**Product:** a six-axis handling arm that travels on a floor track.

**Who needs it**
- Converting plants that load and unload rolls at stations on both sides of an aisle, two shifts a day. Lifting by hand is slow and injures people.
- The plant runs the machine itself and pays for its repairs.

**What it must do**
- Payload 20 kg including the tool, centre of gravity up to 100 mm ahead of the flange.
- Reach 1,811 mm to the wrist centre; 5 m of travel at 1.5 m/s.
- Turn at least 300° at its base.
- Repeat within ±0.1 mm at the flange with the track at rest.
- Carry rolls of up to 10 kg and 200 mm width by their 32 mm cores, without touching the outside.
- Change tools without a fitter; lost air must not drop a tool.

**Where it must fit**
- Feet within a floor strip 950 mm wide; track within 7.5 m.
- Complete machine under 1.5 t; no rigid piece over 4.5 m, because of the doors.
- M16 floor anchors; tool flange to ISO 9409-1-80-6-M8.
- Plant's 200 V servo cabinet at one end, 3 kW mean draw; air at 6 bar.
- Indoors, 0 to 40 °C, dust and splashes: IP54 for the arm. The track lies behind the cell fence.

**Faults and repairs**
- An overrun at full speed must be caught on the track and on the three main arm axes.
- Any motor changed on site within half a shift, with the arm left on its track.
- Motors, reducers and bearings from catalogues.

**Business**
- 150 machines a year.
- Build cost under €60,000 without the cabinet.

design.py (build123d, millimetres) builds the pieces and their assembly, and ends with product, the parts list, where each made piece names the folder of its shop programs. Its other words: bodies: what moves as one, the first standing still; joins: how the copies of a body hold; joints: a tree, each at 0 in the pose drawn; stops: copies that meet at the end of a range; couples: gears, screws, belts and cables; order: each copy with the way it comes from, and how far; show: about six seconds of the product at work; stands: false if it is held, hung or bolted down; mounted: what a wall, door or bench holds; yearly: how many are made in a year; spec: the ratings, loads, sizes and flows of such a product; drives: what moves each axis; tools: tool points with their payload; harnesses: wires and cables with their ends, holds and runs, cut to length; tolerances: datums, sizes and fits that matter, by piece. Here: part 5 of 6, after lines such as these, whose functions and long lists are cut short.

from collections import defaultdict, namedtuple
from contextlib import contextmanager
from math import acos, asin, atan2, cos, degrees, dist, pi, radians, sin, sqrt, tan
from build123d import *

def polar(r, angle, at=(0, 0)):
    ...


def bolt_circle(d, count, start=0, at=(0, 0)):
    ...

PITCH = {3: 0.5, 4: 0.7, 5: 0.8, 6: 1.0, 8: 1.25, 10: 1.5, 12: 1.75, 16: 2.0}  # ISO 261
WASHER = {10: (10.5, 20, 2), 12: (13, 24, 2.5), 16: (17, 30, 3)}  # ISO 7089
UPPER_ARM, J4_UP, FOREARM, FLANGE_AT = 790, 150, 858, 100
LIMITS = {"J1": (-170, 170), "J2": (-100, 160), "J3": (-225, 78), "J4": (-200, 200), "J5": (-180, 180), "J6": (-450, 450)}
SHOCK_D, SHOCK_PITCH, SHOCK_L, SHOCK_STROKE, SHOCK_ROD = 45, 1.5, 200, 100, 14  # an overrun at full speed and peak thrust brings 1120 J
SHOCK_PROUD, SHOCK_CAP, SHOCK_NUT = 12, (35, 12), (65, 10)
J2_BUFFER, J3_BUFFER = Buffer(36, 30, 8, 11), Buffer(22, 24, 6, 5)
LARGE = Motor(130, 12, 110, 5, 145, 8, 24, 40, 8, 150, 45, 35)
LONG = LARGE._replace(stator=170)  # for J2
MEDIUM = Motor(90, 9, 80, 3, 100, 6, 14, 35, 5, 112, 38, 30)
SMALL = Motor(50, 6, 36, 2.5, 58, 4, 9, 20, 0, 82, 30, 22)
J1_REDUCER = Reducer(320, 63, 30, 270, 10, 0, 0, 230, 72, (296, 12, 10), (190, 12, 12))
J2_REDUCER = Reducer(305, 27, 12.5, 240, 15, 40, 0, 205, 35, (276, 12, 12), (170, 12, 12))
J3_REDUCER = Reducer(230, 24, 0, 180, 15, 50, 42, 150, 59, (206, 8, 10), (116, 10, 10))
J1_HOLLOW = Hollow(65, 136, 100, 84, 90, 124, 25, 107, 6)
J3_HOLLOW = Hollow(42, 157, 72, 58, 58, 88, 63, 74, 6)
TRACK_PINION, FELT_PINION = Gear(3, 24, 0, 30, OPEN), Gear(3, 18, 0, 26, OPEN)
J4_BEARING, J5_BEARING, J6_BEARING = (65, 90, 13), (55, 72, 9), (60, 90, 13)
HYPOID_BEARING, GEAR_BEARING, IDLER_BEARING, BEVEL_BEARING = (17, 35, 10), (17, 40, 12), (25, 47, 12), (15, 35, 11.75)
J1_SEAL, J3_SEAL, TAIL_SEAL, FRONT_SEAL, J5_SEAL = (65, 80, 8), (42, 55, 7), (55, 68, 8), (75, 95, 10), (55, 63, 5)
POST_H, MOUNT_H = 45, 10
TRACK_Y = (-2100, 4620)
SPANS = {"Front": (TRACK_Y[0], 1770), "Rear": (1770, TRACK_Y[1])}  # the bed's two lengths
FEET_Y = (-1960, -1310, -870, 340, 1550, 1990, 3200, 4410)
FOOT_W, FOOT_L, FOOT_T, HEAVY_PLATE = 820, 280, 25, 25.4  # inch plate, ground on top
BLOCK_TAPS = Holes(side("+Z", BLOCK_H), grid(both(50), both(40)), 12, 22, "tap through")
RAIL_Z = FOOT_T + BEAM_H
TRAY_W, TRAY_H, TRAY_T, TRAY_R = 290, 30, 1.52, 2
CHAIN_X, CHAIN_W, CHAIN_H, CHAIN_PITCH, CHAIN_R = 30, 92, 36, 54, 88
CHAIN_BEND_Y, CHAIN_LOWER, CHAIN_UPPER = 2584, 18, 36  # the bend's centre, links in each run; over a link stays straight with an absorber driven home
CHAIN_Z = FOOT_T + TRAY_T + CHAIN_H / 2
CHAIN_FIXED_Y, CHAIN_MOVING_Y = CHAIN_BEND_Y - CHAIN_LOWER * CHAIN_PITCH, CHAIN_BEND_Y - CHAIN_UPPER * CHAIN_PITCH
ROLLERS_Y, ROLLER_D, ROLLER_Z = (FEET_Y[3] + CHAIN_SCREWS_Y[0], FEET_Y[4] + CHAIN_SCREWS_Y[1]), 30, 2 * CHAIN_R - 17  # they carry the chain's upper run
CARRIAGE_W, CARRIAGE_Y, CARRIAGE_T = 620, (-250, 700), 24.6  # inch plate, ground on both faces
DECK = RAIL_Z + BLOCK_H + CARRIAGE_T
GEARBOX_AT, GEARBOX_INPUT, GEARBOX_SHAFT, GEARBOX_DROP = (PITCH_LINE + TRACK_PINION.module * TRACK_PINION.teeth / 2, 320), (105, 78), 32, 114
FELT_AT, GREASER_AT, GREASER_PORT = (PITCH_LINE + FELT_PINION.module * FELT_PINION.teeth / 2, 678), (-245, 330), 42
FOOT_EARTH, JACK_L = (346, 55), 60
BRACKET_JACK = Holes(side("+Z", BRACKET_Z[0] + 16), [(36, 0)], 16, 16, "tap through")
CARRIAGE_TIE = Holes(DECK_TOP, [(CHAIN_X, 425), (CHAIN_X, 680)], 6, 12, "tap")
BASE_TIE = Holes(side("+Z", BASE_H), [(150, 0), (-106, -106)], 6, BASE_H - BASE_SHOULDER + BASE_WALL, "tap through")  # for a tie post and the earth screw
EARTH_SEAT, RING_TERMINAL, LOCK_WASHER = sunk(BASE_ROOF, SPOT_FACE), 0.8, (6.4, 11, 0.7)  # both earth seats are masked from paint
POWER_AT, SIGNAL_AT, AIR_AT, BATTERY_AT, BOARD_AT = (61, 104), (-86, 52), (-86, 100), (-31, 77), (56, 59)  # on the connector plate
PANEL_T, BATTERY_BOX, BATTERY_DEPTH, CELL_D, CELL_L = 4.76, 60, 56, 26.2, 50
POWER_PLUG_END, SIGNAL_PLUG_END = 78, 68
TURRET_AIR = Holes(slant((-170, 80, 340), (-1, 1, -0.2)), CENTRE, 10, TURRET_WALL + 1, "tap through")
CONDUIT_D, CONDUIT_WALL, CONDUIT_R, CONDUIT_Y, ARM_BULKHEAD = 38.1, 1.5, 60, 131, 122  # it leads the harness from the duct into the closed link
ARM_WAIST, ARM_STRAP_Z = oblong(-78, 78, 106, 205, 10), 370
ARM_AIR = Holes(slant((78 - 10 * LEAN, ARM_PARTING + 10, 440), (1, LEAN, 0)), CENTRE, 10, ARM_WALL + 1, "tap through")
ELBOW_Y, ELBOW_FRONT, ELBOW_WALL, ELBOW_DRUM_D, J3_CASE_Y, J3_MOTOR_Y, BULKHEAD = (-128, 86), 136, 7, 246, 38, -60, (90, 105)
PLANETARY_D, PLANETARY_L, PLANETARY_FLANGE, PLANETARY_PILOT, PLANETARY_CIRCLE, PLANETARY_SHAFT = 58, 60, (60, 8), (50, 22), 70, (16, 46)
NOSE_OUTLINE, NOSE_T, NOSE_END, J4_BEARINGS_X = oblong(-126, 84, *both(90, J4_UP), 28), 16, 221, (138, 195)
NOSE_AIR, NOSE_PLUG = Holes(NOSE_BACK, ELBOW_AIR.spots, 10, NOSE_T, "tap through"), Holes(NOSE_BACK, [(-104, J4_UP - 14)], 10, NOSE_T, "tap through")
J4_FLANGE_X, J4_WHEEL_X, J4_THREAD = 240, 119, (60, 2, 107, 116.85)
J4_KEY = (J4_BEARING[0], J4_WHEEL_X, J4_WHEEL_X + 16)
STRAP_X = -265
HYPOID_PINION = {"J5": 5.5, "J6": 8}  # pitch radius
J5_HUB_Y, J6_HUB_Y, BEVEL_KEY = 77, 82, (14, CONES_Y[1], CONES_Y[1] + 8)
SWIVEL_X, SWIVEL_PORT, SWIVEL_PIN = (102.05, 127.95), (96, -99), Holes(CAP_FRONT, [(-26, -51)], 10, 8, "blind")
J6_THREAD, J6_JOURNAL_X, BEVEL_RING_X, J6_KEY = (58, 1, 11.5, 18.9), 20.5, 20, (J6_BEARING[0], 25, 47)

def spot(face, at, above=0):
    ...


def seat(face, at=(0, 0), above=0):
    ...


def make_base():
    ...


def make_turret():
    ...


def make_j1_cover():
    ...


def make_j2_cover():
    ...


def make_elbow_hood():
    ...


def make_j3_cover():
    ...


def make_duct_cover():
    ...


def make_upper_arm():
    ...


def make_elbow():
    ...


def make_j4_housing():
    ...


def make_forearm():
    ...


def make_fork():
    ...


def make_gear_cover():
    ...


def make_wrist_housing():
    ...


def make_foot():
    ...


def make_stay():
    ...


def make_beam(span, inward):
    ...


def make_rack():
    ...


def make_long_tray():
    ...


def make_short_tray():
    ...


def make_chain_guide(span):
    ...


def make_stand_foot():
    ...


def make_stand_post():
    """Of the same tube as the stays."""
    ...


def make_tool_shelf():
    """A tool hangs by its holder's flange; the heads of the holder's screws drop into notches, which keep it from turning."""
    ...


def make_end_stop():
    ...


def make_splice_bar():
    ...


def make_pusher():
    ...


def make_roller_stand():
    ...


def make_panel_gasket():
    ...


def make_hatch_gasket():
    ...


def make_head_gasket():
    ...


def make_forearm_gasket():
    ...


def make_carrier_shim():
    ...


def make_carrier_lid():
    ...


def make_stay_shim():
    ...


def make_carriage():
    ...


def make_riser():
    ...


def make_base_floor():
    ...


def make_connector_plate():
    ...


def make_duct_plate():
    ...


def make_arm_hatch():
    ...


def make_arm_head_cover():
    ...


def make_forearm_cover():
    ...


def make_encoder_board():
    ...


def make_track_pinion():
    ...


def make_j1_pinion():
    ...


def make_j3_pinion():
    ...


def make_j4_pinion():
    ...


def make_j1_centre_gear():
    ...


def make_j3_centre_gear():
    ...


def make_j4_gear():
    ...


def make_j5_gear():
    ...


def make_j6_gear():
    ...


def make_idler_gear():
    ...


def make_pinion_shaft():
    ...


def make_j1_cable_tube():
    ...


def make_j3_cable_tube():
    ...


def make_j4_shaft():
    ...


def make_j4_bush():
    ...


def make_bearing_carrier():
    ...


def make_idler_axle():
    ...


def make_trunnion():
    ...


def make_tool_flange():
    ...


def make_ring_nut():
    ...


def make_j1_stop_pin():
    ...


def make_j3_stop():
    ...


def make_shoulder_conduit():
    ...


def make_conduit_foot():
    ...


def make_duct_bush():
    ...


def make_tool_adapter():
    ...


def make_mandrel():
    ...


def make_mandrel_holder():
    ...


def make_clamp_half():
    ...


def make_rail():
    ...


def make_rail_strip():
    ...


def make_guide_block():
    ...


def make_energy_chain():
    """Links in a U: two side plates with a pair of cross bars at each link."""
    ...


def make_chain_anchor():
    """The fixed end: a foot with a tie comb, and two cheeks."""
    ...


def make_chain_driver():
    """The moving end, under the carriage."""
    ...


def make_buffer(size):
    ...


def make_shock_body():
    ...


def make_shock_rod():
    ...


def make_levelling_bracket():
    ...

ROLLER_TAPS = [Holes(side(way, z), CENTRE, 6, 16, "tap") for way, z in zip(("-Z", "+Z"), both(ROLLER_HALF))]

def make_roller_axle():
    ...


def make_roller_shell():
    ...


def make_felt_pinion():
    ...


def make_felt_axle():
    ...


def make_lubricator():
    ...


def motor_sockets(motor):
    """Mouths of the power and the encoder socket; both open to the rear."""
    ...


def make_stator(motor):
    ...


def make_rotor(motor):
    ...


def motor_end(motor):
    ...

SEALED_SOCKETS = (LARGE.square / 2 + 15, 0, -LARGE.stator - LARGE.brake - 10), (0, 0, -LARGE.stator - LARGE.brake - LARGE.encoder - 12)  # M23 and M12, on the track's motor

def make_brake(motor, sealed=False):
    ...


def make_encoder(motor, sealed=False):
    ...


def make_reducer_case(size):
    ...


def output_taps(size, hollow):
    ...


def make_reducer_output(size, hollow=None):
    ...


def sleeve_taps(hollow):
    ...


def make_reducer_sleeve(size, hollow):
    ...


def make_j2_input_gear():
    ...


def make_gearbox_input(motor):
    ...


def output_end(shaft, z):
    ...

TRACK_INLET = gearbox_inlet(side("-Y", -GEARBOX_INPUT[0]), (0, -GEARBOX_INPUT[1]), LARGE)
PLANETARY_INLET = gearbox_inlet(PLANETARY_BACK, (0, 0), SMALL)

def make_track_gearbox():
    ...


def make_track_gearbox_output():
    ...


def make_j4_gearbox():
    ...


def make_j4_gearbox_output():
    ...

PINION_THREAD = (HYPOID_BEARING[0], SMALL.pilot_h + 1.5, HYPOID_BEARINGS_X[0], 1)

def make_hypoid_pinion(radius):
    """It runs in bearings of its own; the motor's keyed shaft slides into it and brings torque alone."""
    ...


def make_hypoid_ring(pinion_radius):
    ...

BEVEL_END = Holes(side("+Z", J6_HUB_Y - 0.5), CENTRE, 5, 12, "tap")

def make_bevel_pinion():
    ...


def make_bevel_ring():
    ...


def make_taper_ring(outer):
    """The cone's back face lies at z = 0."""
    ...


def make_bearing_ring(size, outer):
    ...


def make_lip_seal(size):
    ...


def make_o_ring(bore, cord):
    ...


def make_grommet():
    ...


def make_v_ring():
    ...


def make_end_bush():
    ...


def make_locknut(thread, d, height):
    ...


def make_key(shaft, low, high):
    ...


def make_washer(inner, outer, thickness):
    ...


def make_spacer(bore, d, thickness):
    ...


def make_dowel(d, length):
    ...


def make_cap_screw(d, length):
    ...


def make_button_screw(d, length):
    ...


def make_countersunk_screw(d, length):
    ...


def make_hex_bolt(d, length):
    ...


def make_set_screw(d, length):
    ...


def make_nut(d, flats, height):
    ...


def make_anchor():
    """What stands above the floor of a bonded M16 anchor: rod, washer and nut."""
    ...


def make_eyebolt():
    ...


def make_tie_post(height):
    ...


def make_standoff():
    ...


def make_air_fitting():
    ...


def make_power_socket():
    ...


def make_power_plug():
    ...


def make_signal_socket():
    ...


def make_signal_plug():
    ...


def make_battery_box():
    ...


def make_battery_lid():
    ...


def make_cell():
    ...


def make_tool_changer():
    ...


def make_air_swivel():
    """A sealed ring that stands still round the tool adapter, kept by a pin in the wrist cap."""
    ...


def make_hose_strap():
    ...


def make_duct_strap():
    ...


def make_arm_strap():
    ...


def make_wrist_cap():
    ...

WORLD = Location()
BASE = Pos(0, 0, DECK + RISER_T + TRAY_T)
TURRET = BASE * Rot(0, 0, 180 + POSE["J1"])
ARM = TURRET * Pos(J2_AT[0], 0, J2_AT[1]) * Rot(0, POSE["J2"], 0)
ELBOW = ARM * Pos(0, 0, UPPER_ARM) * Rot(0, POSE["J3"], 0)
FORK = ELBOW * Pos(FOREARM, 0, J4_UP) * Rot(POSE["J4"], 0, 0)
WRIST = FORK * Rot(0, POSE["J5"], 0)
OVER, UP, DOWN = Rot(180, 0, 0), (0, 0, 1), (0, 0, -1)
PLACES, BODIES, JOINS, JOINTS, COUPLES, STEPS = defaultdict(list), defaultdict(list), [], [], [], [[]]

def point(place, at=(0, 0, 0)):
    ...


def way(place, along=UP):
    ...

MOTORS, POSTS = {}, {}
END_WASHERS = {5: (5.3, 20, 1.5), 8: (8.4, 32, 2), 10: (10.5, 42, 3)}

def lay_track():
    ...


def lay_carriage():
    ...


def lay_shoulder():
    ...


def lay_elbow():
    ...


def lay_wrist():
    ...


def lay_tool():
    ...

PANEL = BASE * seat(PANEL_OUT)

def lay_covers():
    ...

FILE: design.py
for lay in (lay_track, lay_carriage, lay_shoulder, lay_elbow, lay_wrist, lay_tool, lay_covers):
    lay()


# ================================================================ wiring
# The controller stands in a cabinet of its own, with the seven servo amplifiers, the brake outputs and the stop circuit that cuts them.
# Rails: 200 V three-phase from each amplifier (track, J1: 15 A; J2: 18 A; J3: 7 A; J4 to J6: 2.5 A), 24 V for the brakes (0.3 to 0.8 A each),
# 5 V 0.6 A for the encoders, and 6 V from four cells in the base, which keeps their counts while the mains is off.
# Motors and brakes J1 to J6: four power cables, heavy-duty connector, arm harness. Their encoders: signal cable, M23 connector, encoder board, arm harness.
# J1 and J2 have two cores and two contacts in each phase, all the way from the amplifier to the motor.
# Protective earth comes by a 6 mm2 wire of its own to the connector's leading earth contact, which bonds hood and housing; the cables' earth cores and screens
# join it on the hood's earth frame. Inside, it goes to a welded star point, and from there to the base and to each motor.
# The 5 V supply is regulated at the board, by a sense pair. Screens end on the M23 shell, and on the board, whose standoffs earth them to the connector plate.
# The track's motor, brake and encoder have two cables of their own.
# Air at 6 bar, switched in the cabinet, releases the tool changer. It crosses J2, J4 and J5 outside, and J6 in a swivel.
# It passes J1 and J3 inside, so no line hangs down the base
AXES = list(LIMITS)
Leads = namedtuple("Leads", "plug cores phase brake amps brake_amps")  # cores in each phase, and in the earth
POWER_WIRES = {LARGE: Leads("Mega-Fit 2x5", 2, "AWG14", "AWG16", 15, 0.8), LONG: Leads("Mega-Fit 2x5", 2, "AWG14", "AWG16", 18, 0.8),
               MEDIUM: Leads("Mini-Fit 2x3", 1, "AWG16", "AWG24", 7, 0.5), SMALL: Leads("Micro-Fit 2x3", 1, "AWG22", "AWG24", 2.5, 0.3)}
PHASES, BRAKE_CORES = [("U", "red"), ("V", "white"), ("W", "black")], [("BRAKE+", "orange"), ("BRAKE-", "blue")]
ENCODER_COLOURS = ("red 0.25 mm2", "black 0.25 mm2", "white", "blue", "yellow", "grey", "green")
SIGNAL_NETS = ["+5V_IN", "GND", *(f"{joint}_{line}" for joint in AXES for line in "AB"), "+5V_IN", "GND", "+5V_IN", "GND"]  # the last pair senses


def encoder_nets(joint):
    return ["+5V", "GND", f"{joint}_A", f"{joint}_B", "VBAT", "GND", "SCREEN"]


def end(on, by, frame, at, out, **more):
    return {"on": on, "by": by, "at": point(frame, at), "out": way(frame, out), **more}


def tie(name, at, along):
    post, frame = POSTS[name]
    return {name: {"tie": post, "after": post, "at": point(frame, at), "along": way(frame, Vector(along).normalized())}}


def led(frame, *places):
    return [point(frame, at) for at in places]


def motor_ends(joint, after, turn=None):
    """after: the step at which they are plugged; turn: the way that the cable leaves an angled encoder plug."""
    place, (_, brake, encoder, _), size = MOTORS[joint]
    if joint == "track":  # in the open, so its plugs are sealed
        return {f"track {plug}": end(on, by, place, at, DOWN, after=after) for plug, on, by, at in zip(("power", "encoder"), (brake, encoder), ("M23 6", "M12 8"), SEALED_SOCKETS)}
    power, signal = motor_sockets(size)
    keyed = {"keyed": "coded housing with an axis label", "after": after}
    return {f"{joint} power": end(brake, POWER_WIRES[size].plug, place, power, DOWN, row=way(place, (0, 1, 0)), **keyed),
            f"{joint} encoder": end(encoder, "Micro-Fit 2x4", place, signal, DOWN, row=way(place, (1, 0, 0)), **keyed, **({"exit": way(place, turn)} if turn else {}))}


def power_wires():
    """Phases and brakes take the socket's poles in turn; the earths come from the star point."""
    live, earths = [], [["PE", "socket.PE", "star.1", "AWG10 flex green-yellow"], ["PE", "star.1", "earth.1", "AWG10 flex green-yellow"]]
    for joint in AXES:
        leads = POWER_WIRES[MOTORS[joint][2]]
        cores = [(*core, leads.phase, leads.amps / leads.cores) for core in PHASES * leads.cores] + [(*core, leads.brake, leads.brake_amps) for core in BRAKE_CORES]
        for pin, (core, colour, size, amps) in enumerate(cores, 1):
            live.append([f"{joint} {core}", f"socket.{len(live) + 1}", f"{joint} power.{pin}", f"{size} flex 600 V {colour}", amps])
        earths += [["PE", "star.1", f"{joint} power.{len(cores) + k + 1}", f"{leads.phase} flex 600 V green-yellow"] for k in range(leads.cores)]
    return live + earths


def braided(*via):
    return {"via": list(via), "cover": "braid"}


def hose(start, finish, size="6x4"):
    return {"kind": f"black PU hose {size}", "d": int(size[0]), "from": start, "to": finish}


# The arm harness is tied in the turret first, and fed through each joint as the next link goes on
TURRET_FITTING, ARM_FITTING = TURRET * seat(TURRET_AIR.side), ARM * seat(ARM_AIR.side)
ARM_HARNESS = {
    "name": "Arm", "after": POSTS["turret"][0],
    "ends": {"socket": end("Power socket-1", "solder", PANEL, (*POWER_AT, -12), DOWN, amps=16,
                           pins={str(k + 1): point(PANEL, (POWER_AT[0] + 6 * (k // 4 - 4.5), POWER_AT[1] + 5 * (k % 4 - 1.5), -12)) for k in range(40)}
                           | {"PE": point(PANEL, (POWER_AT[0] + 34, POWER_AT[1], -12))}),
             "star": {"by": "splice", "body": "carriage", "at": point(BASE, (205, 16, 88)), "along": [-0.87, -0.5, 0]},
             "earth": end("Earth screw-2", "ring M6", BASE, spot(EARTH_SEAT, BASE_TIE.spots[1]), (0.6, 0.8, 0), row=list(DOWN), after="Earth screw-2"),
             **{f"{joint} board": {"board": "Encoder board-1", "ref": joint, "keyed": "axis label on plug and board"} for joint in AXES},
             **motor_ends("J1", "@J1 drive"), **motor_ends("J2", "Upper arm-1", (0, 1, 0)), **motor_ends("J3", "@J3 drive", (0, 1, 0)), **motor_ends("J4", "@J3 drive"),
             **motor_ends("J5", MOTORS["J5"][1][0]), **motor_ends("J6", MOTORS["J6"][1][0]),
             "air in": end("Air fitting-4", "fitting", PANEL, (*AIR_AT, -20), DOWN),
             "turret air": end("Air fitting-1", "fitting", TURRET_FITTING, (0, 0, -20), DOWN, after="Air fitting-1"),
             "arm air": end("Air fitting-2", "fitting", ARM_FITTING, (0, 0, -20), DOWN, after="Air fitting-2"),
             "air out": end("Air fitting-3", "fitting", ELBOW, (ELBOW_FRONT + NOSE_T - 20, *NOSE_AIR.spots[0]), (-1, 0, 0), after="@J3 drive")},
    "holds": {**tie("base", (150, 0, 83), (-1, 0, 0)), **tie("turret", (-21, 21, 344), (-0.3, 0.3, 1)), **tie("duct", (58, 246.5, 420), (0.65, 0.1, 0.75)),
              **tie("upper arm", (0, 142, 206), (0, 0.15, 1)), **tie("J3 outlet", (30, -120, 18), (0.15, -0.4, 0.9)), **tie("elbow", (-24, -98, 65), (-0.85, 0.1, 0.5)),
              **tie("forearm", (-395, 16, 0), (1, 0, 0))},
    "runs": [{"via": ["socket", 125, "star", 60, "base"], "cover": "ties"}, ["air in", 205, "base"], *([f"{joint} board", 205, point(BASE, (228, 88, 30 + 5 * k)), "base"] for k, joint in enumerate(AXES)),
             ["base", 310, *led(BASE, (40, -45, 80), (-50, -45, 125)), "earth"],
             braided("base", 510, *led(BASE, (60, 0, 90), (5, 0, 150), (0, 0, 240), (-10, 10, 305)), "turret"),
             braided("turret", 355, *led(TURRET, (-60, 45, 372), (-130, 25, 355), (-172, -40, 375), (-174, -75, 440)), "J1 branch"),
             ["J1 branch", 190, *led(TURRET, (-160, -105, 555), (-115, -128, 572)), "J1 power"], ["J1 branch", 180, *led(TURRET, (-160, -77, 560), (-122, -77, 583)), "J1 encoder"],
             braided("turret", 365, *led(TURRET, (0, 27, 376), (50, 15, 368), (105, -15, 356), (120, -50, 362), (130, -120, 395)), "J2 branch"),
             ["J2 branch", 168, *led(TURRET, (148, -285, 428), (150, -308, 447)), "J2 power"],
             ["J2 branch", 242, *led(TURRET, (110, -275, 445), (88, -300, 495), (115, -305, 523)), "J2 encoder"],
             braided("turret", 345, *led(TURRET, (-28, 68, 367), (-20, 140, 349), (-15, 215, 346), (10, 250, 365)), "duct"),
             # Across J2 the wires lie loose and greased, without braid, so that each one twists over the whole length between the two ties.
             ["duct", 440, *led(TURRET, (108, 258, 477), (140, 243, 514)), *led(ARM, (0, 200, 0), (0, 148, 18), (0, CONDUIT_Y, 65), (0, CONDUIT_Y + 1, 135)), "upper arm"],
             braided("upper arm", 870, *led(ARM, (-12, 160, 450), (0, 145, 690), (0, 150, 755), (0, 110, UPPER_ARM)), *led(ELBOW, (0, 20, 0), (8, -55, 0)), "J3 outlet",
                     105, *led(ELBOW, (22, -122, 52)), "elbow",
                     710, *led(ELBOW, (-75, -70, 100), (-85, -22, 128), (-35, 0, J4_UP), (90, 0, J4_UP), (250, 0, J4_UP)), "forearm"),
             ["turret", 170, *led(TURRET, (-45, 55, 368), (-85, 45, 345), (-120, 40, 335)), "turret air"],
             ["arm air", 665, *led(ARM, (24, 150, 470), (18, 145, 690), (14, 150, 755), (12, 110, UPPER_ARM)), *led(ELBOW, (12, 20, 0), (12, -55, 4)), "J3 outlet"],
             braided("J3 outlet", 215, *led(ELBOW, (35, -190, 35), (-15, -252, 0)), "J3 power"),
             ["J3 outlet", 290, *led(ELBOW, (40, -170, 10), (-20, -232, -55), (-70, -245, -45)), "J3 encoder"],
             ["elbow", 175, *led(ELBOW, (-85, -85, 100), (-128, -72, 125)), "J4 power"], ["elbow", 190, *led(ELBOW, (-90, -98, 92), (-142, -90, 118)), "J4 encoder"],
             ["elbow", 375, *led(ELBOW, (-70, -75, 100), (-75, -40, 150), (-10, -55, 200), (70, -80, 212)), "air out"],
             *(["forearm", length, f"{joint} {plug}"] for joint in ("J5", "J6") for plug, length in (("power", 85), ("encoder", 65)))],
    "wires": power_wires(),
    "cables": [hose("air in", "turret air"), hose("arm air", "air out"),
               *({"kind": "2x2x0.08 + 2x0.25 screened twisted-pair robot cable with drain wire", "d": 3.9, "from": f"{joint} board", "to": f"{joint} encoder",
                  "cores": [[net, str(pin), str(pin), colour, 0.1 * (pin < 3)] for pin, (net, colour) in enumerate(zip(encoder_nets(joint), ENCODER_COLOURS), 1)]} for joint in AXES)]}
ARM_HARNESS["holds"].update({"J1 branch": {"at": point(TURRET, (-174, -80, 490)), "along": list(UP)}, "J2 branch": {"at": point(TURRET, (138, -190, 415)), "along": way(TURRET, (0, -1, 0))}})

PANEL_HARNESSES = [
    {"name": "Signal link", "after": "Screw M3x6-8",
     "ends": {"socket": end("Signal socket-1", "solder", PANEL, (*SIGNAL_AT, -12), DOWN,
                            pins={str(k + 1): point(PANEL, (*at, -12)) for k, at in enumerate(bolt_circle(16, 12, 0, SIGNAL_AT) + bolt_circle(8, 6, 0, SIGNAL_AT))}),
              "board": {"board": "Encoder board-1", "ref": "J7"}},
     "runs": [{"via": ["socket", 225, *led(BASE, (250, -72, 42), (232, -10, 35), (250, 50, 38)), "board"], "cover": "twisted"}],
     "wires": [[net, f"socket.{pin}", f"board.{pin}", "AWG26 " + {"N": "red", "D": "black", "A": "white", "B": "blue"}[net[-1]], 0.3 * (net[0] != "J")] for pin, net in enumerate(SIGNAL_NETS, 1)]},
    {"name": "Battery leads", "after": "Screw M3x6-8",
     "ends": {"box": end("Battery box-1", "lead", PANEL, (BATTERY_AT[0] + 10, BATTERY_AT[1] - 20, 8 - BATTERY_DEPTH), DOWN), "board": {"board": "Encoder board-1", "ref": "J8"}},
     "runs": [["box", 95, *led(BASE, (243, 4, 55)), "board"]],
     "wires": [["CELLS", "box.1", "board.1", "AWG24 red", 0.001], ["GND", "box.2", "board.2", "AWG24 black", 0.001]]}]

# Kind, diameter, place across the tray, plug, amps in a core. In the chain the three thin lines share one compartment.
FEEDS = {"J1 power": ("7x1.5 + 2x0.5 screened servo chain cable 600 V", 11.5, -19, "power", POWER_WIRES[LARGE].amps / 2),
         "J2 power": ("7x1.5 + 2x0.5 screened servo chain cable 600 V", 11.5, -7, "power", POWER_WIRES[LONG].amps / 2),
         "J3 J4 power": ("12x1 screened servo chain cable 600 V", 11.6, 5, "power", POWER_WIRES[MEDIUM].amps),
         "J5 J6 power": ("12x0.5 screened servo chain cable 600 V", 9.8, 16, "power", POWER_WIRES[SMALL].amps),
         "earth": ("1x6 green-yellow chain cable 600 V", 6, 24.5, "power", 0), "signal": ("7x2x0.14 + 4x0.75 screened chain cable", 10, 33, "signal", 0.3),
         "track power": ("4x2.5 + 2x0.5 screened servo chain cable 600 V", 11.5, -31, "track power", POWER_WIRES[LARGE].amps),
         "track encoder": ("3x2x0.25 screened chain cable", 6, -40, "track encoder", 0.1), "air": ("black PU hose 6x4", 6, 41, "air", 0)}
TRACK_HARNESS = {
    "name": "Track", "after": "Chain anchor-1",
    "ends": {**{f"cabinet {name}": {"by": "open", "at": [CHAIN_X + x, TRACK_Y[0] + 5, FOOT_T + TRAY_T + d / 2 + 1], "out": [0, 1, 0]} for name, (_, d, x, *_) in FEEDS.items()},
             "power": end("Power socket-1", "heavy-duty", PANEL, (*POWER_AT, POWER_PLUG_END), UP, drawn="Power plug-1", after="Power plug-1", amps=16),
             "signal": end("Signal socket-1", "M23 19", PANEL, (*SIGNAL_AT, SIGNAL_PLUG_END), UP, drawn="Signal plug-1", after="Signal plug-1"),
             "air": end("Air fitting-4", "fitting", PANEL, (*AIR_AT, 18), UP, after="Battery lid-1"), **motor_ends("track", "Lubricator-1")},
    "holds": {"anchor": {"tie": "Chain anchor-1", "at": [CHAIN_X, CHAIN_FIXED_Y - 27, CHAIN_Z + 5], "along": [0, 1, 0]},
              "driver": {"tie": "Chain driver-1", "after": "@carriage", "at": [CHAIN_X, CHAIN_MOVING_Y - 18, CHAIN_Z + 2 * CHAIN_R + 4], "along": [0, 1, 0]},
              **tie("carriage", (*CARRIAGE_TIE.spots[0], POST_H + 18), (0, -1, 0)), **tie("track motor", (*CARRIAGE_TIE.spots[1], POST_H + 9), (0, 1, 0))},
    "runs": [*([f"cabinet {name}", 3700, *([CHAIN_X + x + 9 * (-1) ** k, y, CHAIN_Z - 2] for k, y in enumerate(range(ROLLERS_Y[0] - 1950, 1300, 650))), "anchor"] for name, (_, _, x, *_) in FEEDS.items()),
             {"via": ["anchor", round((CHAIN_LOWER + CHAIN_UPPER) * CHAIN_PITCH + pi * CHAIN_R) + 45, *([CHAIN_X, *polar(CHAIN_R, a, (CHAIN_BEND_Y, CHAIN_Z + CHAIN_R))] for a in (-90, 0, 90)), "driver"], "chain": True},
             {"via": ["driver", 235, "carriage"], "cover": "ties"},
             {"via": ["carriage", 1070, [110, 315, 400], [235, 300, 510], [430, 235, 580], [560, 160, 540], [575, 95, 455], [500, 61, 412], "power"], "cover": "grey sleeve"},
             ["carriage", 865, [130, 300, 335], [330, 240, 345], [455, 110, 372], [480, -10, 355], [440, -80, 357], "signal"],
             ["carriage", 870, [130, 290, 315], [340, 235, 310], [420, 80, 310], [425, -40, 380], [375, -84, 407], "air"],
             {"via": ["carriage", 525, [75, 345, 345], [145, 410, 350], [105, 540, 335], "track motor"], "cover": "ties"},
             ["track motor", 425, [15, 790, 335], [-40, 850, 380], [-100, 800, 420], "track power"],
             ["track motor", 275, [15, 750, 328], [-40, 790, 338], [-98, 755, 346], "track encoder"]],
    "cables": [{"kind": kind, "d": d, "from": f"cabinet {name}", "to": plug, **({"amps": amps} if amps else {})} for name, (kind, d, _, plug, amps) in FEEDS.items()]}

TRACK_EARTH = {
    "name": "Track earth", "after": "Earth screw-1",
    "ends": {"cabinet": {"by": "open", "at": [FOOT_EARTH[0], TRACK_Y[0] + 5, FOOT_T + 4], "out": [0, 1, 0]},
             "foot": end("Earth screw-1", "ring M6", Pos(0, FEET_Y[0], 0), (*FOOT_EARTH, FOOT_T), (0, -1, 0), row=list(UP))},
    "runs": [["cabinet", 195, "foot"]], "wires": [["PE", "cabinet.1", "foot.1", "10 mm2 flex green-yellow"]]}

HOSES = [
    {"name": "Grease line", "after": "Lubricator-1",
     "ends": {"pot": end("Lubricator-1", "fitting", WORLD, (GREASER_AT[0], GREASER_AT[1] + GREASER_PORT, DECK + 15), (0, 1, 0)), "axle": end("Felt axle-1", "fitting", WORLD, (*FELT_AT, DECK + 10), UP)},
     "runs": [["pot", 385, [-225, 540, DECK + 14], [-150, 660, DECK + 42], "axle"]], "cables": [hose("pot", "axle", "4x2.5")]},
    {"name": "Shoulder air",
     "ends": {"turret": end("Air fitting-1", "fitting", TURRET_FITTING, (0, 0, 18), UP), "arm": end("Air fitting-2", "fitting", ARM_FITTING, (0, 0, 18), UP)},
     "holds": {"duct": {"by": "tape", "on": "Duct strap-1", "at": point(TURRET, (92.5, 278, 369.5)), "along": way(TURRET, (0.68, 0.12, 0.72))},
               "strap": {"by": "tape", "on": "Arm strap-1", "at": point(ARM, (78.5, 205.5, ARM_STRAP_Z + 4)), "along": way(ARM, (0, -0.2, 0.98))}},
     "runs": [["turret", 445, *led(TURRET, (-190, 150, 325), (-110, 240, 305), (0, 268, 300)), "duct",
               655, *led(TURRET, (175, 292, 425), (275, 295, 495), (320, 285, 610), (315, 255, 730)), "strap", 150, *led(ARM, (95, 200, 420), (128, 178, 440)), "arm"]],
     "cables": [hose("turret", "arm")]},
    {"name": "Tool air",
     "ends": {"elbow": end("Air fitting-3", "fitting", ELBOW, (ELBOW_FRONT + NOSE_T + 18, *NOSE_AIR.spots[0]), (1, 0, 0)),
              "swivel": end("Air swivel-1", "fitting", WRIST, (*SWIVEL_PORT, 0), (-1, 0, 0))},
     "holds": {**tie("clamp", (0, 0, 74), (1, 0, 0)), "strap": {"by": "tape", "on": "Hose strap-1", "at": point(FORK, (STRAP_X, 0, -72.5)), "along": way(FORK, (0.3, -0.93, 0.2))},
               **tie("fork", (-158, 99, -18), (0.9, 0.2, -0.35))},
     "runs": [["elbow", 500, *led(ELBOW, (215, -125, 200), (270, -150, 190), (320, -70, 230)), "clamp", 262, *led(FORK, (-380, 105, -25), (-300, 65, -65)), "strap", 190, *led(FORK, (-225, -70, -35)), "fork",
               290, *led(FORK, (-50, -112, 55)), "swivel"]], "cables": [hose("elbow", "swivel")]}]
HARNESSES = [ARM_HARNESS, *PANEL_HARNESSES, TRACK_HARNESS, TRACK_EARTH, *HOSES]


def copies(name, piece):
    return [place * piece for place in PLACES[name]]


if __name__ == "__main__":
    assembly = Compound(children=[
        *copies("Foot", make_foot()),  # Foot
        *copies("Stay", make_stay()),  # Stay
        *copies("Anchor", make_anchor()),  # Anchor
        *copies("Nut M16", make_nut(16, 24, 14.8)),  # Nut M16
        *copies("Bolt M16x60", make_hex_bolt(16, 60)),  # Bolt M16x60
        *copies("Front left beam", make_beam(SPANS["Front"], inward=1)),  # Front left beam
        *copies("Rear left beam", make_beam(SPANS["Rear"], inward=1)),  # Rear left beam
        *copies("Screw M12x25", make_cap_screw(12, 25)),  # Screw M12x25
        *copies("Front right beam", make_beam(SPANS["Front"], inward=-1)),  # Front right beam
        *copies("Rear right beam", make_beam(SPANS["Rear"], inward=-1)),  # Rear right beam
        *copies("Stay shim", make_stay_shim()),  # Stay shim
        *copies("Splice bar", make_splice_bar()),  # Splice bar
        *copies("Dowel 12x30", make_dowel(12, 30)),  # Dowel 12x30
        *copies("Levelling bracket", make_levelling_bracket()),  # Levelling bracket
        *copies("Bolt M16x100", make_hex_bolt(16, 100)),  # Bolt M16x100
        *copies("Short tray", make_short_tray()),  # Short tray
        *copies("Long tray", make_long_tray()),  # Long tray
        *copies("Front chain guide", make_chain_guide(SPANS["Front"])),  # Front chain guide
        *copies("Rear chain guide", make_chain_guide(SPANS["Rear"])),  # Rear chain guide
        *copies("Screw M6x16", make_cap_screw(6, 16)),  # Screw M6x16
        *copies("Rack", make_rack()),  # Rack
        *copies("Screw M8x45", make_cap_screw(8, 45)),  # Screw M8x45
        *copies("Dowel 8x40", make_dowel(8, 40)),  # Dowel 8x40
        *copies("Rail", make_rail()),  # Rail
        *copies("Screw M12x40", make_cap_screw(12, 40)),  # Screw M12x40
        *copies("Rail strip", make_rail_strip()),  # Rail strip
        *copies("Guide block", make_guide_block()),  # Guide block
        *copies("Lock washer M6", make_washer(*LOCK_WASHER)),  # Lock washer M6
        *copies("Earth screw", make_cap_screw(6, 16)),  # Earth screw
        *copies("Chain anchor", make_chain_anchor()),  # Chain anchor
        *copies("Roller stand", make_roller_stand()),  # Roller stand
        *copies("Roller axle", make_roller_axle()),  # Roller axle
        *copies("Roller shell", make_roller_shell()),  # Roller shell
        *copies("Thread lock button screw M6x16", make_button_screw(6, 16)),  # Thread lock button screw M6x16
        *copies("Energy chain", make_energy_chain()),  # Energy chain
        *copies("Stand foot", make_stand_foot()),  # Stand foot
        *copies("Stand post", make_stand_post()),  # Stand post
        *copies("Tool shelf", make_tool_shelf()),  # Tool shelf
        *copies("Carriage", make_carriage()),  # Carriage
        *copies("Chain driver", make_chain_driver()),  # Chain driver
        *copies("Felt axle", make_felt_axle()),  # Felt axle
        *copies("Felt pinion", make_felt_pinion()),  # Felt pinion
        *copies("Screw M12x30", make_cap_screw(12, 30)),  # Screw M12x30
        *copies("End stop", make_end_stop()),  # End stop
        *copies("Dowel 12x70", make_dowel(12, 70)),  # Dowel 12x70
        *copies("Dowel 12x80", make_dowel(12, 80)),  # Dowel 12x80
        *copies("Screw M10x80", make_cap_screw(10, 80)),  # Screw M10x80
        *copies("Shock absorber nut", make_locknut(SHOCK_D, *SHOCK_NUT)),  # Shock absorber nut
        *copies("Shock absorber body", make_shock_body()),  # Shock absorber body
        *copies("Shock absorber rod", make_shock_rod()),  # Shock absorber rod
        *copies("Locking screw", make_set_screw(8, 10)),  # Locking screw
        *copies("Screw M10x45", make_cap_screw(10, 45)),  # Screw M10x45
        *copies("Track gearbox", make_track_gearbox()),  # Track gearbox
        *copies("Track gearbox output", make_track_gearbox_output()),  # Track gearbox output
        *copies("Track gearbox input", make_gearbox_input(LARGE)),  # Track gearbox input
        *copies("Track pinion", make_track_pinion()),  # Track pinion
        *copies("End washer M10", make_washer(*END_WASHERS[10])),  # End washer M10
        *copies("Thread lock screw M10x20", make_cap_screw(10, 20)),  # Thread lock screw M10x20
        *copies("Track motor stator", make_stator(LARGE)),  # Track motor stator
        *copies("Track motor brake", make_brake(LARGE, sealed=True)),  # Track motor brake
        *copies("Track motor encoder", make_encoder(LARGE, sealed=True)),  # Track motor encoder
        *copies("Track motor rotor", make_rotor(LARGE)),  # Track motor rotor
        *copies("Pusher", make_pusher()),  # Pusher
        *copies("Nut M6", make_nut(6, 10, 5.2)),  # Nut M6
        *copies("Set screw M6x35", make_set_screw(6, 35)),  # Set screw M6x35
        *copies("Large motor stator", make_stator(LARGE)),  # Large motor stator
        *copies("Large motor brake", make_brake(LARGE)),  # Large motor brake
        *copies("Large motor encoder", make_encoder(LARGE)),  # Large motor encoder
        *copies("Large motor rotor", make_rotor(LARGE)),  # Large motor rotor
        *copies("Long motor stator", make_stator(LONG)),  # Long motor stator
        *copies("Long motor brake", make_brake(LONG)),  # Long motor brake
        *copies("Long motor encoder", make_encoder(LONG)),  # Long motor encoder
        *copies("Long motor rotor", make_rotor(LONG)),  # Long motor rotor
        *copies("Screw M8x25", make_cap_screw(8, 25)),  # Screw M8x25
        *copies("Screw M10x35", make_cap_screw(10, 35)),  # Screw M10x35
        *copies("Tie post", make_tie_post(POST_H)),  # Tie post
        *copies("Lubricator", make_lubricator()),  # Lubricator
        *copies("Riser", make_riser()),  # Riser
        *copies("Plated screw M8x45", make_cap_screw(8, 45)),  # Plated screw M8x45
        *copies("Base floor", make_base_floor()),  # Base floor
        *copies("Turret", make_turret()),  # Turret
        *copies("Grease plug M6x10", make_set_screw(6, 10)),  # Grease plug M6x10
        *copies("Air fitting", make_air_fitting()),  # Air fitting
        *copies("J1 seal", make_lip_seal(J1_SEAL)),  # J1 seal
        *copies("J1 reducer case", make_reducer_case(J1_REDUCER)),  # J1 reducer case
        *copies("J1 reducer output", make_reducer_output(J1_REDUCER, J1_HOLLOW)),  # J1 reducer output
        *copies("J1 reducer input", make_reducer_sleeve(J1_REDUCER, J1_HOLLOW)),  # J1 reducer input
        *copies("J1 O ring", make_o_ring(J1_REDUCER.spigot - 5.4, 3)),  # J1 O ring
        *copies("Dowel 8x20", make_dowel(8, 20)),  # Dowel 8x20
        *copies("J1 centre gear", make_j1_centre_gear()),  # J1 centre gear
        *copies("J1 cable tube", make_j1_cable_tube()),  # J1 cable tube
        *copies("Thread lock screw M5x12", make_cap_screw(5, 12)),  # Thread lock screw M5x12
        *copies("Screw M10x50", make_cap_screw(10, 50)),  # Screw M10x50
        *copies("Base", make_base()),  # Base
        *copies("J1 stop pin", make_j1_stop_pin()),  # J1 stop pin
        *copies("Thread lock set screw M6x16", make_set_screw(6, 16)),  # Thread lock set screw M6x16
        *copies("Eyebolt", make_eyebolt()),  # Eyebolt
        *copies("Screw M12x35", make_cap_screw(12, 35)),  # Screw M12x35
        *copies("Washer M16", make_washer(*WASHER[16])),  # Washer M16
        *copies("Bolt M16x55", make_hex_bolt(16, 55)),  # Bolt M16x55
        *copies("J1 pinion", make_j1_pinion()),  # J1 pinion
        *copies("End washer M8", make_washer(*END_WASHERS[8])),  # End washer M8
        *copies("Thread lock screw M8x20", make_cap_screw(8, 20)),  # Thread lock screw M8x20
        *copies("J2 reducer case", make_reducer_case(J2_REDUCER)),  # J2 reducer case
        *copies("J2 reducer output", make_reducer_output(J2_REDUCER)),  # J2 reducer output
        *copies("J2 reducer input", make_j2_input_gear()),  # J2 reducer input
        *copies("J2 O ring", make_o_ring(J2_REDUCER.spigot - 5.4, 3)),  # J2 O ring
        *copies("Thread lock screw M8x25", make_cap_screw(8, 25)),  # Thread lock screw M8x25
        *copies("J2 buffer", make_buffer(J2_BUFFER)),  # J2 buffer
        *copies("Upper arm", make_upper_arm()),  # Upper arm
        *copies("Washer M12", make_washer(*WASHER[12])),  # Washer M12
        *copies("Shoulder conduit", make_shoulder_conduit()),  # Shoulder conduit
        *copies("Conduit foot", make_conduit_foot()),  # Conduit foot
        *copies("Thread lock screw M6x12", make_cap_screw(6, 12)),  # Thread lock screw M6x12
        *copies("End bush", make_end_bush()),  # End bush
        *copies("V ring", make_v_ring()),  # V ring
        *copies("Duct bush", make_duct_bush()),  # Duct bush
        *copies("Thread lock button screw M4x12", make_button_screw(4, 12)),  # Thread lock button screw M4x12
        *copies("Elbow", make_elbow()),  # Elbow
        *copies("J3 seal", make_lip_seal(J3_SEAL)),  # J3 seal
        *copies("J3 reducer case", make_reducer_case(J3_REDUCER)),  # J3 reducer case
        *copies("J3 reducer output", make_reducer_output(J3_REDUCER, J3_HOLLOW)),  # J3 reducer output
        *copies("J3 reducer input", make_reducer_sleeve(J3_REDUCER, J3_HOLLOW)),  # J3 reducer input
        *copies("J3 O ring", make_o_ring(J3_REDUCER.spigot - 5.4, 3)),  # J3 O ring
        *copies("J3 centre gear", make_j3_centre_gear()),  # J3 centre gear

        *copies("J3 cable tube", make_j3_cable_tube()),  # J3 cable tube
        *copies("J3 stop", make_j3_stop()),  # J3 stop
        *copies("J3 buffer", make_buffer(J3_BUFFER)),  # J3 buffer
        *copies("Countersunk screw M10x50", make_countersunk_screw(10, 50)),  # Countersunk screw M10x50
        *copies("Tail seal", make_lip_seal(TAIL_SEAL)),  # Tail seal
        *copies("J4 gearbox", make_j4_gearbox()),  # J4 gearbox
        *copies("J4 gearbox output", make_j4_gearbox_output()),  # J4 gearbox output
        *copies("J4 gearbox input", make_gearbox_input(SMALL)),  # J4 gearbox input
        *copies("J4 bush", make_j4_bush()),  # J4 bush
        *copies("Small motor stator", make_stator(SMALL)),  # Small motor stator
        *copies("Small motor brake", make_brake(SMALL)),  # Small motor brake
        *copies("Small motor encoder", make_encoder(SMALL)),  # Small motor encoder
        *copies("Small motor rotor", make_rotor(SMALL)),  # Small motor rotor
        *copies("Screw M4x12", make_cap_screw(4, 12)),  # Screw M4x12
        *copies("Thread lock screw M5x25", make_cap_screw(5, 25)),  # Thread lock screw M5x25
        *copies("J4 pinion", make_j4_pinion()),  # J4 pinion
        *copies("Dowel 6x16", make_dowel(6, 16)),  # Dowel 6x16
        *copies("J4 housing", make_j4_housing()),  # J4 housing
        *copies("J4 bearing inner ring", make_bearing_ring(J4_BEARING, outer=False)),  # J4 bearing inner ring
        *copies("J4 bearing outer ring", make_bearing_ring(J4_BEARING, outer=True)),  # J4 bearing outer ring
        *copies("Front seal", make_lip_seal(FRONT_SEAL)),  # Front seal
        *copies("J4 shaft", make_j4_shaft()),  # J4 shaft
        *copies("Spacer 65x72x44", make_spacer(65, 72, 44)),  # Spacer 65x72x44
        *copies("Spacer 65x72x2", make_spacer(65, 72, 2)),  # Spacer 65x72x2
        *copies("Key 18x7x16", make_key(*J4_KEY)),  # Key 18x7x16
        *copies("J4 gear", make_j4_gear()),  # J4 gear
        *copies("Locknut", make_locknut(J4_THREAD[0], 80, 11)),  # Locknut
        *copies("Screw M8x30", make_cap_screw(8, 30)),  # Screw M8x30
        *copies("Grease plug M10x10", make_set_screw(10, 10)),  # Grease plug M10x10
        *copies("Washer M10", make_washer(*WASHER[10])),  # Washer M10
        *copies("Medium motor stator", make_stator(MEDIUM)),  # Medium motor stator
        *copies("Medium motor brake", make_brake(MEDIUM)),  # Medium motor brake
        *copies("Medium motor encoder", make_encoder(MEDIUM)),  # Medium motor encoder
        *copies("Medium motor rotor", make_rotor(MEDIUM)),  # Medium motor rotor
        *copies("J3 pinion", make_j3_pinion()),  # J3 pinion
        *copies("End washer M5", make_washer(*END_WASHERS[5])),  # End washer M5
        *copies("Screw M6x20", make_cap_screw(6, 20)),  # Screw M6x20
        *copies("Forearm", make_forearm()),  # Forearm
        *copies("Screw M6x30", make_cap_screw(6, 30)),  # Screw M6x30
        *copies("Tie mount", make_tie_post(MOUNT_H)),  # Tie mount
        *copies("Fork", make_fork()),  # Fork
        *copies("Wrist housing", make_wrist_housing()),  # Wrist housing
        *copies("J5 seal", make_lip_seal(J5_SEAL)),  # J5 seal
        *copies("J5 bearing inner ring", make_bearing_ring(J5_BEARING, outer=False)),  # J5 bearing inner ring
        *copies("J5 bearing outer ring", make_bearing_ring(J5_BEARING, outer=True)),  # J5 bearing outer ring
        *copies("Trunnion", make_trunnion()),  # Trunnion
        *copies("J5 gear", make_j5_gear()),  # J5 gear
        *copies("Shim 55x60x1", make_spacer(55, 60, 1)),  # Shim 55x60x1
        *copies("Dowel 5x36", make_dowel(5, 36)),  # Dowel 5x36
        *copies("Thread lock screw M5x40", make_cap_screw(5, 40)),  # Thread lock screw M5x40
        *copies("Bevel bearing inner ring", make_taper_ring(outer=False)),  # Bevel bearing inner ring
        *copies("Bevel bearing outer ring", make_taper_ring(outer=True)),  # Bevel bearing outer ring
        *copies("Bevel pinion", make_bevel_pinion()),  # Bevel pinion
        *copies("Shim 15x21x0.5", make_spacer(15, 21, 0.5)),  # Shim 15x21x0.5
        *copies("Spacer 15x20x4.5", make_spacer(15, 20, 4.5)),  # Spacer 15x20x4.5
        *copies("Key 5x5x8", make_key(*BEVEL_KEY)),  # Key 5x5x8
        *copies("Thread lock button screw M5x35", make_button_screw(5, 35)),  # Thread lock button screw M5x35
        *copies("Thread lock button screw M5x12", make_button_screw(5, 12)),  # Thread lock button screw M5x12
        *copies("J6 gear", make_j6_gear()),  # J6 gear
        *copies("Thread lock button screw M4x10", make_button_screw(4, 10)),  # Thread lock button screw M4x10
        *copies("Bearing carrier", make_bearing_carrier()),  # Bearing carrier
        *copies("Gear bearing inner ring", make_bearing_ring(GEAR_BEARING, outer=False)),  # Gear bearing inner ring
        *copies("Gear bearing outer ring", make_bearing_ring(GEAR_BEARING, outer=True)),  # Gear bearing outer ring
        *copies("Pinion shaft", make_pinion_shaft()),  # Pinion shaft
        *copies("Carrier shim", make_carrier_shim()),  # Carrier shim
        *copies("Spacer 17x23x2.5", make_spacer(17, 23, 2.5)),  # Spacer 17x23x2.5
        *copies("Spacer 17x23x10", make_spacer(17, 23, 10)),  # Spacer 17x23x10
        *copies("Thread lock screw M4x12", make_cap_screw(4, 12)),  # Thread lock screw M4x12
        *copies("J5 hypoid ring", make_hypoid_ring(HYPOID_PINION["J5"])),  # J5 hypoid ring
        *copies("J5 hypoid pinion", make_hypoid_pinion(HYPOID_PINION["J5"])),  # J5 hypoid pinion
        *copies("Shim 17x22x0.5", make_spacer(17, 22, 0.5)),  # Shim 17x22x0.5
        *copies("Hypoid bearing inner ring", make_bearing_ring(HYPOID_BEARING, outer=False)),  # Hypoid bearing inner ring
        *copies("Hypoid bearing outer ring", make_bearing_ring(HYPOID_BEARING, outer=True)),  # Hypoid bearing outer ring
        *copies("Pinion nut", make_locknut(PINION_THREAD[0], 28, 5)),  # Pinion nut
        *copies("Spacer 31x35x9.5", make_spacer(31, 35, 9.5)),  # Spacer 31x35x9.5
        *copies("Idler axle", make_idler_axle()),  # Idler axle
        *copies("Idler gear", make_idler_gear()),  # Idler gear
        *copies("Idler bearing inner ring", make_bearing_ring(IDLER_BEARING, outer=False)),  # Idler bearing inner ring
        *copies("Idler bearing outer ring", make_bearing_ring(IDLER_BEARING, outer=True)),  # Idler bearing outer ring
        *copies("Dowel 5x12", make_dowel(5, 12)),  # Dowel 5x12
        *copies("Gear cover", make_gear_cover()),  # Gear cover
        *copies("Carrier lid", make_carrier_lid()),  # Carrier lid
        *copies("Screw M4x20", make_cap_screw(4, 20)),  # Screw M4x20
        *copies("J6 hypoid ring", make_hypoid_ring(HYPOID_PINION["J6"])),  # J6 hypoid ring
        *copies("J6 hypoid pinion", make_hypoid_pinion(HYPOID_PINION["J6"])),  # J6 hypoid pinion
        *copies("Tool flange", make_tool_flange()),  # Tool flange
        *copies("Wrist cap", make_wrist_cap()),  # Wrist cap
        *copies("J6 bearing inner ring", make_bearing_ring(J6_BEARING, outer=False)),  # J6 bearing inner ring
        *copies("J6 bearing outer ring", make_bearing_ring(J6_BEARING, outer=True)),  # J6 bearing outer ring
        *copies("Bevel ring", make_bevel_ring()),  # Bevel ring
        *copies("Shim 81x90x0.5", make_spacer(81, 90, 0.5)),  # Shim 81x90x0.5
        *copies("Key 6x4x22", make_key(*J6_KEY)),  # Key 6x4x22
        *copies("Ring nut", make_ring_nut()),  # Ring nut
        *copies("Dowel 8x35", make_dowel(8, 35)),  # Dowel 8x35
        *copies("Tool adapter", make_tool_adapter()),  # Tool adapter
        *copies("Air swivel", make_air_swivel()),  # Air swivel
        *copies("Air O ring", make_o_ring(7, 1.5)),  # Air O ring
        *copies("Tool changer", make_tool_changer()),  # Tool changer
        *copies("Mandrel holder", make_mandrel_holder()),  # Mandrel holder
        *copies("Mandrel", make_mandrel()),  # Mandrel
        *copies("Clamp half", make_clamp_half()),  # Clamp half
        *copies("Screw M6x25", make_cap_screw(6, 25)),  # Screw M6x25
        *copies("Duct plate", make_duct_plate()),  # Duct plate
        *copies("Grommet", make_grommet()),  # Grommet
        *copies("Button screw M6x16", make_button_screw(6, 16)),  # Button screw M6x16
        *copies("Connector plate", make_connector_plate()),  # Connector plate
        *copies("Panel gasket", make_panel_gasket()),  # Panel gasket
        *copies("Hatch gasket", make_hatch_gasket()),  # Hatch gasket
        *copies("Head gasket", make_head_gasket()),  # Head gasket
        *copies("Forearm gasket", make_forearm_gasket()),  # Forearm gasket
        *copies("Power socket", make_power_socket()),  # Power socket
        *copies("Button screw M4x8", make_button_screw(4, 8)),  # Button screw M4x8
        *copies("Signal socket", make_signal_socket()),  # Signal socket
        *copies("Screw M3x6", make_cap_screw(3, 6)),  # Screw M3x6
        *copies("Battery box", make_battery_box()),  # Battery box
        *copies("Button screw M4x10", make_button_screw(4, 10)),  # Button screw M4x10
        *copies("Thin nut M10", make_nut(10, 16, 5)),  # Thin nut M10
        *copies("Standoff", make_standoff()),  # Standoff
        *copies("Encoder board", make_encoder_board()),  # Encoder board
        *copies("Button screw M5x12", make_button_screw(5, 12)),  # Button screw M5x12
        *copies("Cell", make_cell()),  # Cell
        *copies("Battery lid", make_battery_lid()),  # Battery lid
        *copies("Power plug", make_power_plug()),  # Power plug
        *copies("Signal plug", make_signal_plug()),  # Signal plug
        *copies("J2 cover", make_j2_cover()),  # J2 cover
        *copies("J1 cover", make_j1_cover()),  # J1 cover
        *copies("Arm hatch", make_arm_hatch()),  # Arm hatch
        *copies("Arm head cover", make_arm_head_cover()),  # Arm head cover
        *copies("Duct cover", make_duct_cover()),  # Duct cover
        *copies("Screw M5x30", make_cap_screw(5, 30)),  # Screw M5x30
        *copies("Thread lock button screw M5x6", make_button_screw(5, 6)),  # Thread lock button screw M5x6
        *copies("J3 cover", make_j3_cover()),  # J3 cover
        *copies("Elbow hood", make_elbow_hood()),  # Elbow hood
        *copies("Forearm cover", make_forearm_cover()),  # Forearm cover
        *copies("Duct strap", make_duct_strap()),  # Duct strap
        *copies("Arm strap", make_arm_strap()),  # Arm strap
        *copies("Hose strap", make_hose_strap()),  # Hose strap
    ])

# ================================================================ the product
YELLOW, GREY, BLACK, ORANGE = "#f0d22a paint", "#3c4144 paint", "#161616 paint", "#e8742a paint"
GEAR_STEEL, CAST_ALLOY, BAR_ALLOY, MILD = "case-hardening steel 16MnCr5", "aluminium A356", "aluminium 6061-T6", "mild steel S235"


def threads(*taps):
    return [{"male": False, "d": t.d, "pitch": PITCH[t.d], "from": list(spot(t.side, at)), "to": list(spot(t.side, at, -t.depth))} for t in taps for at in t.spots]


def stud(d, start, end, pitch=None, male=True):
    return [{"male": male, "d": d, "pitch": pitch or PITCH[d], "from": [0, 0, start], "to": [0, 0, end]}]


def made(material, finish, *names):
    return {name: {"folder": name.lower().replace(" ", "_"), "material": material, "finish": finish} for name in names}


def bought(name, material, finish, grams=None, screwed=None):
    return {"bought": name, "material": material, "finish": finish, **({"grams": grams} if grams else {}), **({"threads": screwed} if screwed else {})}


def servo(kind, size, name, grams):
    return {f"{kind} motor stator": bought(name, "steel", BLACK, round(0.58 * grams)), f"{kind} motor rotor": bought(name, "steel", "steel", round(0.24 * grams), threads(*motor_end(size))),
            f"{kind} motor brake": bought(name, "steel", GREY, round(0.15 * grams)), f"{kind} motor encoder": bought(name, "PBT-GF30", "#c0281e plastic", round(0.03 * grams))}


def cycloidal(joint, size, hollow, name, grams):
    return {f"{joint} reducer case": bought(name, "steel", BLACK, round(0.48 * grams)),
            f"{joint} reducer output": bought(name, "steel", "steel", round(0.49 * grams), threads(*output_taps(size, hollow))),
            f"{joint} reducer input": bought(name, "steel", "steel", round((0.03 if hollow else 0.012) * grams), hollow and threads(sleeve_taps(hollow))),
            f"{joint} O ring": bought(f"O-ring {size.spigot - 6} x 3, NBR 70", "rubber NBR", "black rubber")}


TRACK_GEARBOX, J4_GEARBOX = "right-angle servo gearbox 10:1, 160 N m, backlash under 4 arcmin", "planetary gearbox 20:1, size 60, 44 N m, output on tapered roller bearings for 3.2 kN radial, backlash under 5 arcmin"
SHOCK, ROLLER = "hydraulic shock absorber M45 x 1.5, stroke 100, 1500 J", "support roller 30 x 96 on ball bearings, axle tapped M6"
# Each rail comes as two matched lengths, and is drawn as one
GUIDE, CHAIN, FELT = "profile rail guide size 45 with flange blocks and cover strip", "energy chain 76 x 28 inside, R88, with end brackets", "felt lubricating pinion, module 3, on its axle"
POWER, SIGNAL, BATTERY = "heavy-duty connector size 16B, 40 poles and a leading earth contact, 16 A 500 V, housing with lever and hood", "M23 connector 19-pole, socket and plug", "panel battery box for four C cells, with brass inserts and lid"
BEVEL = "hollow spiral bevel reducer set 54:18, module 1.5, hardened and lapped"
STANDARDS = {"Screw": "ISO4762", "Thread lock screw": "ISO4762", "Button screw": "ISO7380", "Thread lock button screw": "ISO7380",
             "Countersunk screw": "ISO10642", "Bolt": "ISO4017", "Set screw": "ISO4026", "Thread lock set screw": "ISO4026", "Dowel": "ISO2338", "Nut": "ISO4032", "Thin nut": "ISO4035", "Washer": "ISO7089"}
PIECES = {
    **made(MILD, "#2e2f30 paint", "Foot", "Stay", "Stand foot", "Stand post", "Tool shelf"), **made("aluminium 6063-T6", BLACK, *(f"{length} {piece}" for length in SPANS for piece in ("left beam", "right beam", "chain guide"))), **made("steel C45", "blackened steel", "Rack"),
    **made("galvanised steel DX51D", "zinc steel", "Long tray", "Short tray", "Base floor"), **made("steel DC01", "blackened steel", "Stay shim"), **made(MILD, "zinc steel", "Roller stand"), **made(MILD, ORANGE, "Carriage"), **made(MILD, "blackened steel", "Riser", "End stop", "Splice bar", "Pusher", "J1 stop pin"),
    **made("steel C45", "blackened steel", "J3 stop", "Ring nut"), **made("steel DC01", "steel", "Carrier shim"), **made("stainless steel 304", YELLOW, "Shoulder conduit", "Conduit foot"),
    **made("acetal (POM)", "black plastic", "Duct bush"),
    **made("rubber NBR", "black rubber", "Panel gasket", "Hatch gasket", "Head gasket", "Forearm gasket"),
    **made("cast iron", GREY, "Base"), **made(MILD, GREY, "Connector plate"), **made("ductile iron", YELLOW, "Turret"), **made(MILD, YELLOW, "Duct plate"),
    **made(CAST_ALLOY, YELLOW, "Upper arm", "Elbow", "J4 housing", "Forearm", "Fork", "Wrist housing", "J1 cover", "J2 cover", "J3 cover", "Elbow hood", "Duct cover", "Gear cover"),
    **made("aluminium 5052-H32", YELLOW, "Arm hatch", "Arm head cover", "Forearm cover", "Carrier lid"), **made(BAR_ALLOY, YELLOW, "Wrist cap"), **made(CAST_ALLOY, "aluminium", "Clamp half"),
    **made(GEAR_STEEL, "steel", "Track pinion", "J1 pinion", "J3 pinion", "J4 pinion", "J1 centre gear", "J3 centre gear", "J4 gear", "J5 gear", "J6 gear", "Idler gear", "Pinion shaft"),
    **made("alloy steel 42CrMo4", "blackened steel", "J4 shaft", "Tool flange"), **made("steel C45", "steel", "J1 cable tube", "J3 cable tube", "Bearing carrier", "Idler axle", "Trunnion", "J4 bush"),
    **made(BAR_ALLOY, "aluminium", "Tool adapter", "Mandrel holder", "Mandrel"), **made("FR4", "green", "Encoder board"),
    **servo("Large", LARGE, "AC servo motor 200 V 2.5 kW 15 A, 8 N m, 5000 rpm at most, with brake 12 N m 24 V and absolute encoder, lip seal on the shaft", 9000),
    **servo("Long", LONG, "AC servo motor 200 V 3 kW 18 A, 9.55 N m, 5000 rpm at most, with brake 12 N m 24 V and absolute encoder, lip seal on the shaft", 10500),
    **servo("Track", LARGE, "AC servo motor 200 V 2.5 kW 15 A, 8 N m, 5000 rpm at most, with brake 12 N m 24 V and absolute encoder, IP65, M23 and M12 sockets", 9000),
    **servo("Medium", MEDIUM, "AC servo motor 200 V 1.2 kW 7 A, 3.8 N m, 5000 rpm at most, with brake 5 N m 24 V and absolute encoder, lip seal on the shaft", 4400),
    **servo("Small", SMALL, "AC servo motor 200 V 400 W 2.5 A, 0.95 N m, 6000 rpm at most, with brake 1.3 N m 24 V and absolute encoder, lip seal on the shaft", 1400),
    **cycloidal("J1", J1_REDUCER, J1_HOLLOW, "hollow cycloidal reducer 35.5:1, 1470 N m, with angular-contact main bearings and lip seal", 29000),
    **cycloidal("J2", J2_REDUCER, None, "cycloidal reducer 171:1, 1570 N m, with angular-contact main bearings and lip seal", 26400),
    **cycloidal("J3", J3_REDUCER, J3_HOLLOW, "hollow cycloidal reducer 32.5:1, 490 N m, with angular-contact main bearings and lip seal", 14600),
    "Track gearbox": bought(TRACK_GEARBOX, "aluminium", "aluminium", 6000, threads(TRACK_INLET[-1])),
    "Track gearbox output": bought(TRACK_GEARBOX, "steel", "steel", 3500, threads(output_end(GEARBOX_SHAFT, GEARBOX_DROP - 0.5))),
    "Track gearbox input": bought(TRACK_GEARBOX, "steel", "steel", 450),
    "J4 gearbox": bought(J4_GEARBOX, "steel", "aluminium", 1000, threads(PLANETARY_INLET[-1])),
    "J4 gearbox output": bought(J4_GEARBOX, "steel", "steel", 360, threads(output_end(*PLANETARY_SHAFT))),
    "J4 gearbox input": bought(J4_GEARBOX, "steel", "steel", 50),
    **{f"{joint} hypoid {part}": bought(f"hypoid reducer set {ratio}, module 1, hardened and lapped", "steel", "steel", screwed=part == "pinion" and stud(*PINION_THREAD))
       for joint, ratio in (("J5", "45:3"), ("J6", "40:12")) for part in ("pinion", "ring")},
    "Bevel pinion": bought(BEVEL, "steel", "steel", screwed=threads(BEVEL_END)), "Bevel ring": bought(BEVEL, "steel", "steel"),
    **{f"Idler bearing {half} ring": {"bought": "BEARING 6005"} for half in ("inner", "outer")},
    **{f"{kind} bearing {half} ring": bought(name, "bearing steel 100Cr6", "steel") for half in ("inner", "outer") for kind, name in (
        ("Gear", "angular-contact ball bearing 7203 B, 17 x 40 x 12"), ("Hypoid", "angular-contact ball bearing 7003 AC, 17 x 35 x 10, matched back to back"), ("Bevel", "tapered roller bearing 30202, 15 x 35 x 11.75"),
        ("J4", "angular-contact ball bearing 71913, 65 x 90 x 13"), ("J5", "angular-contact ball bearing 71811, 55 x 72 x 9"), ("J6", "crossed roller bearing RB6013, 60 x 90 x 13"))},
    **{f"{kind} seal": bought("radial lip seal {} x {} x {}, DIN 3760".format(*size), "rubber NBR", "black rubber")
       for kind, size in (("J1", J1_SEAL), ("J3", J3_SEAL), ("Tail", TAIL_SEAL), ("Front", FRONT_SEAL), ("J5", J5_SEAL))},
    "Rail": bought(GUIDE, "steel", "steel", 70000), "Rail strip": bought(GUIDE, "stainless steel 304", "stainless steel"),
    "Guide block": bought(GUIDE, "steel", "blackened steel", 2730, threads(BLOCK_TAPS)),
    "Energy chain": bought(CHAIN, "PA6-GF30", "black plastic", 2900), "Chain anchor": bought(CHAIN, "PA6-GF30", "black plastic"), "Chain driver": bought(CHAIN, "PA6-GF30", "black plastic"),
    "Felt pinion": bought(FELT, "felt", "#b8a88c felt", 20),
    "Felt axle": bought(FELT, "steel", "steel", 170, stud(10, DECK - CARRIAGE_T - RAIL_Z + FELT_PINION.high + 1, DECK - RAIL_Z + FELT_PINION.high + 1)),
    "Lubricator": bought("automatic grease lubricator 125 ml, M10 foot", "PA6", "#6b5d4a plastic", 320, stud(10, 0, -14)),
    "Shock absorber body": bought(SHOCK, "steel", "blackened steel", 1650, stud(SHOCK_D, 0, -SHOCK_L, SHOCK_PITCH)), "Shock absorber rod": bought(SHOCK, "steel", "chrome", 260),
    "Shock absorber nut": bought("slotted nut KM9, M45 x 1.5", "steel", "blackened steel", 120, stud(SHOCK_D, 0, SHOCK_NUT[1], SHOCK_PITCH, False)),
    "Locking screw": bought("set screw M8 x 10 with a brass tip", "steel", "zinc steel", screwed=stud(8, 0, -10)),
    "Roller axle": bought(ROLLER, "steel", "zinc steel", screwed=threads(*ROLLER_TAPS)), "Roller shell": bought(ROLLER, "PA6", "black plastic"),
    "Levelling bracket": bought("gusseted levelling bracket 64 x 84 x 120, tapped M16", "aluminium", "aluminium", screwed=threads(BRACKET_JACK)),
    "Plated screw M8x45": {"bought": "ISO4762 M8x45", "finish": "zinc steel"},
    **{f"{joint} buffer": bought(f"stop pad {size.d} x {size.length}, hard urethane on a steel base, with M{size.stud} stud", "steel", "black rubber", grams, stud(size.stud, 0, -size.stud_l))
       for joint, size, grams in (("J2", J2_BUFFER, 70), ("J3", J3_BUFFER, 25))},
    **{f"Grease plug M{d}x10": bought(f"socket screw plug M{d} x 10, thread coated with sealant", "steel", "blackened steel", screwed=stud(d, 0, -10)) for d in (6, 10)},
    "Air O ring": {"bought": "ORING 7x1.5"},
    "Grommet": bought("sealing grommet for 38 mm tube, in a 44 mm hole of 6.35 plate", "rubber NBR", "black rubber"),
    "V ring": bought("V-ring face seal V-40A, for 38 to 43 mm", "rubber NBR", "black rubber"),
    "End bush": bought("push-in end bush for 38 mm conduit", "PA6", "black plastic"),
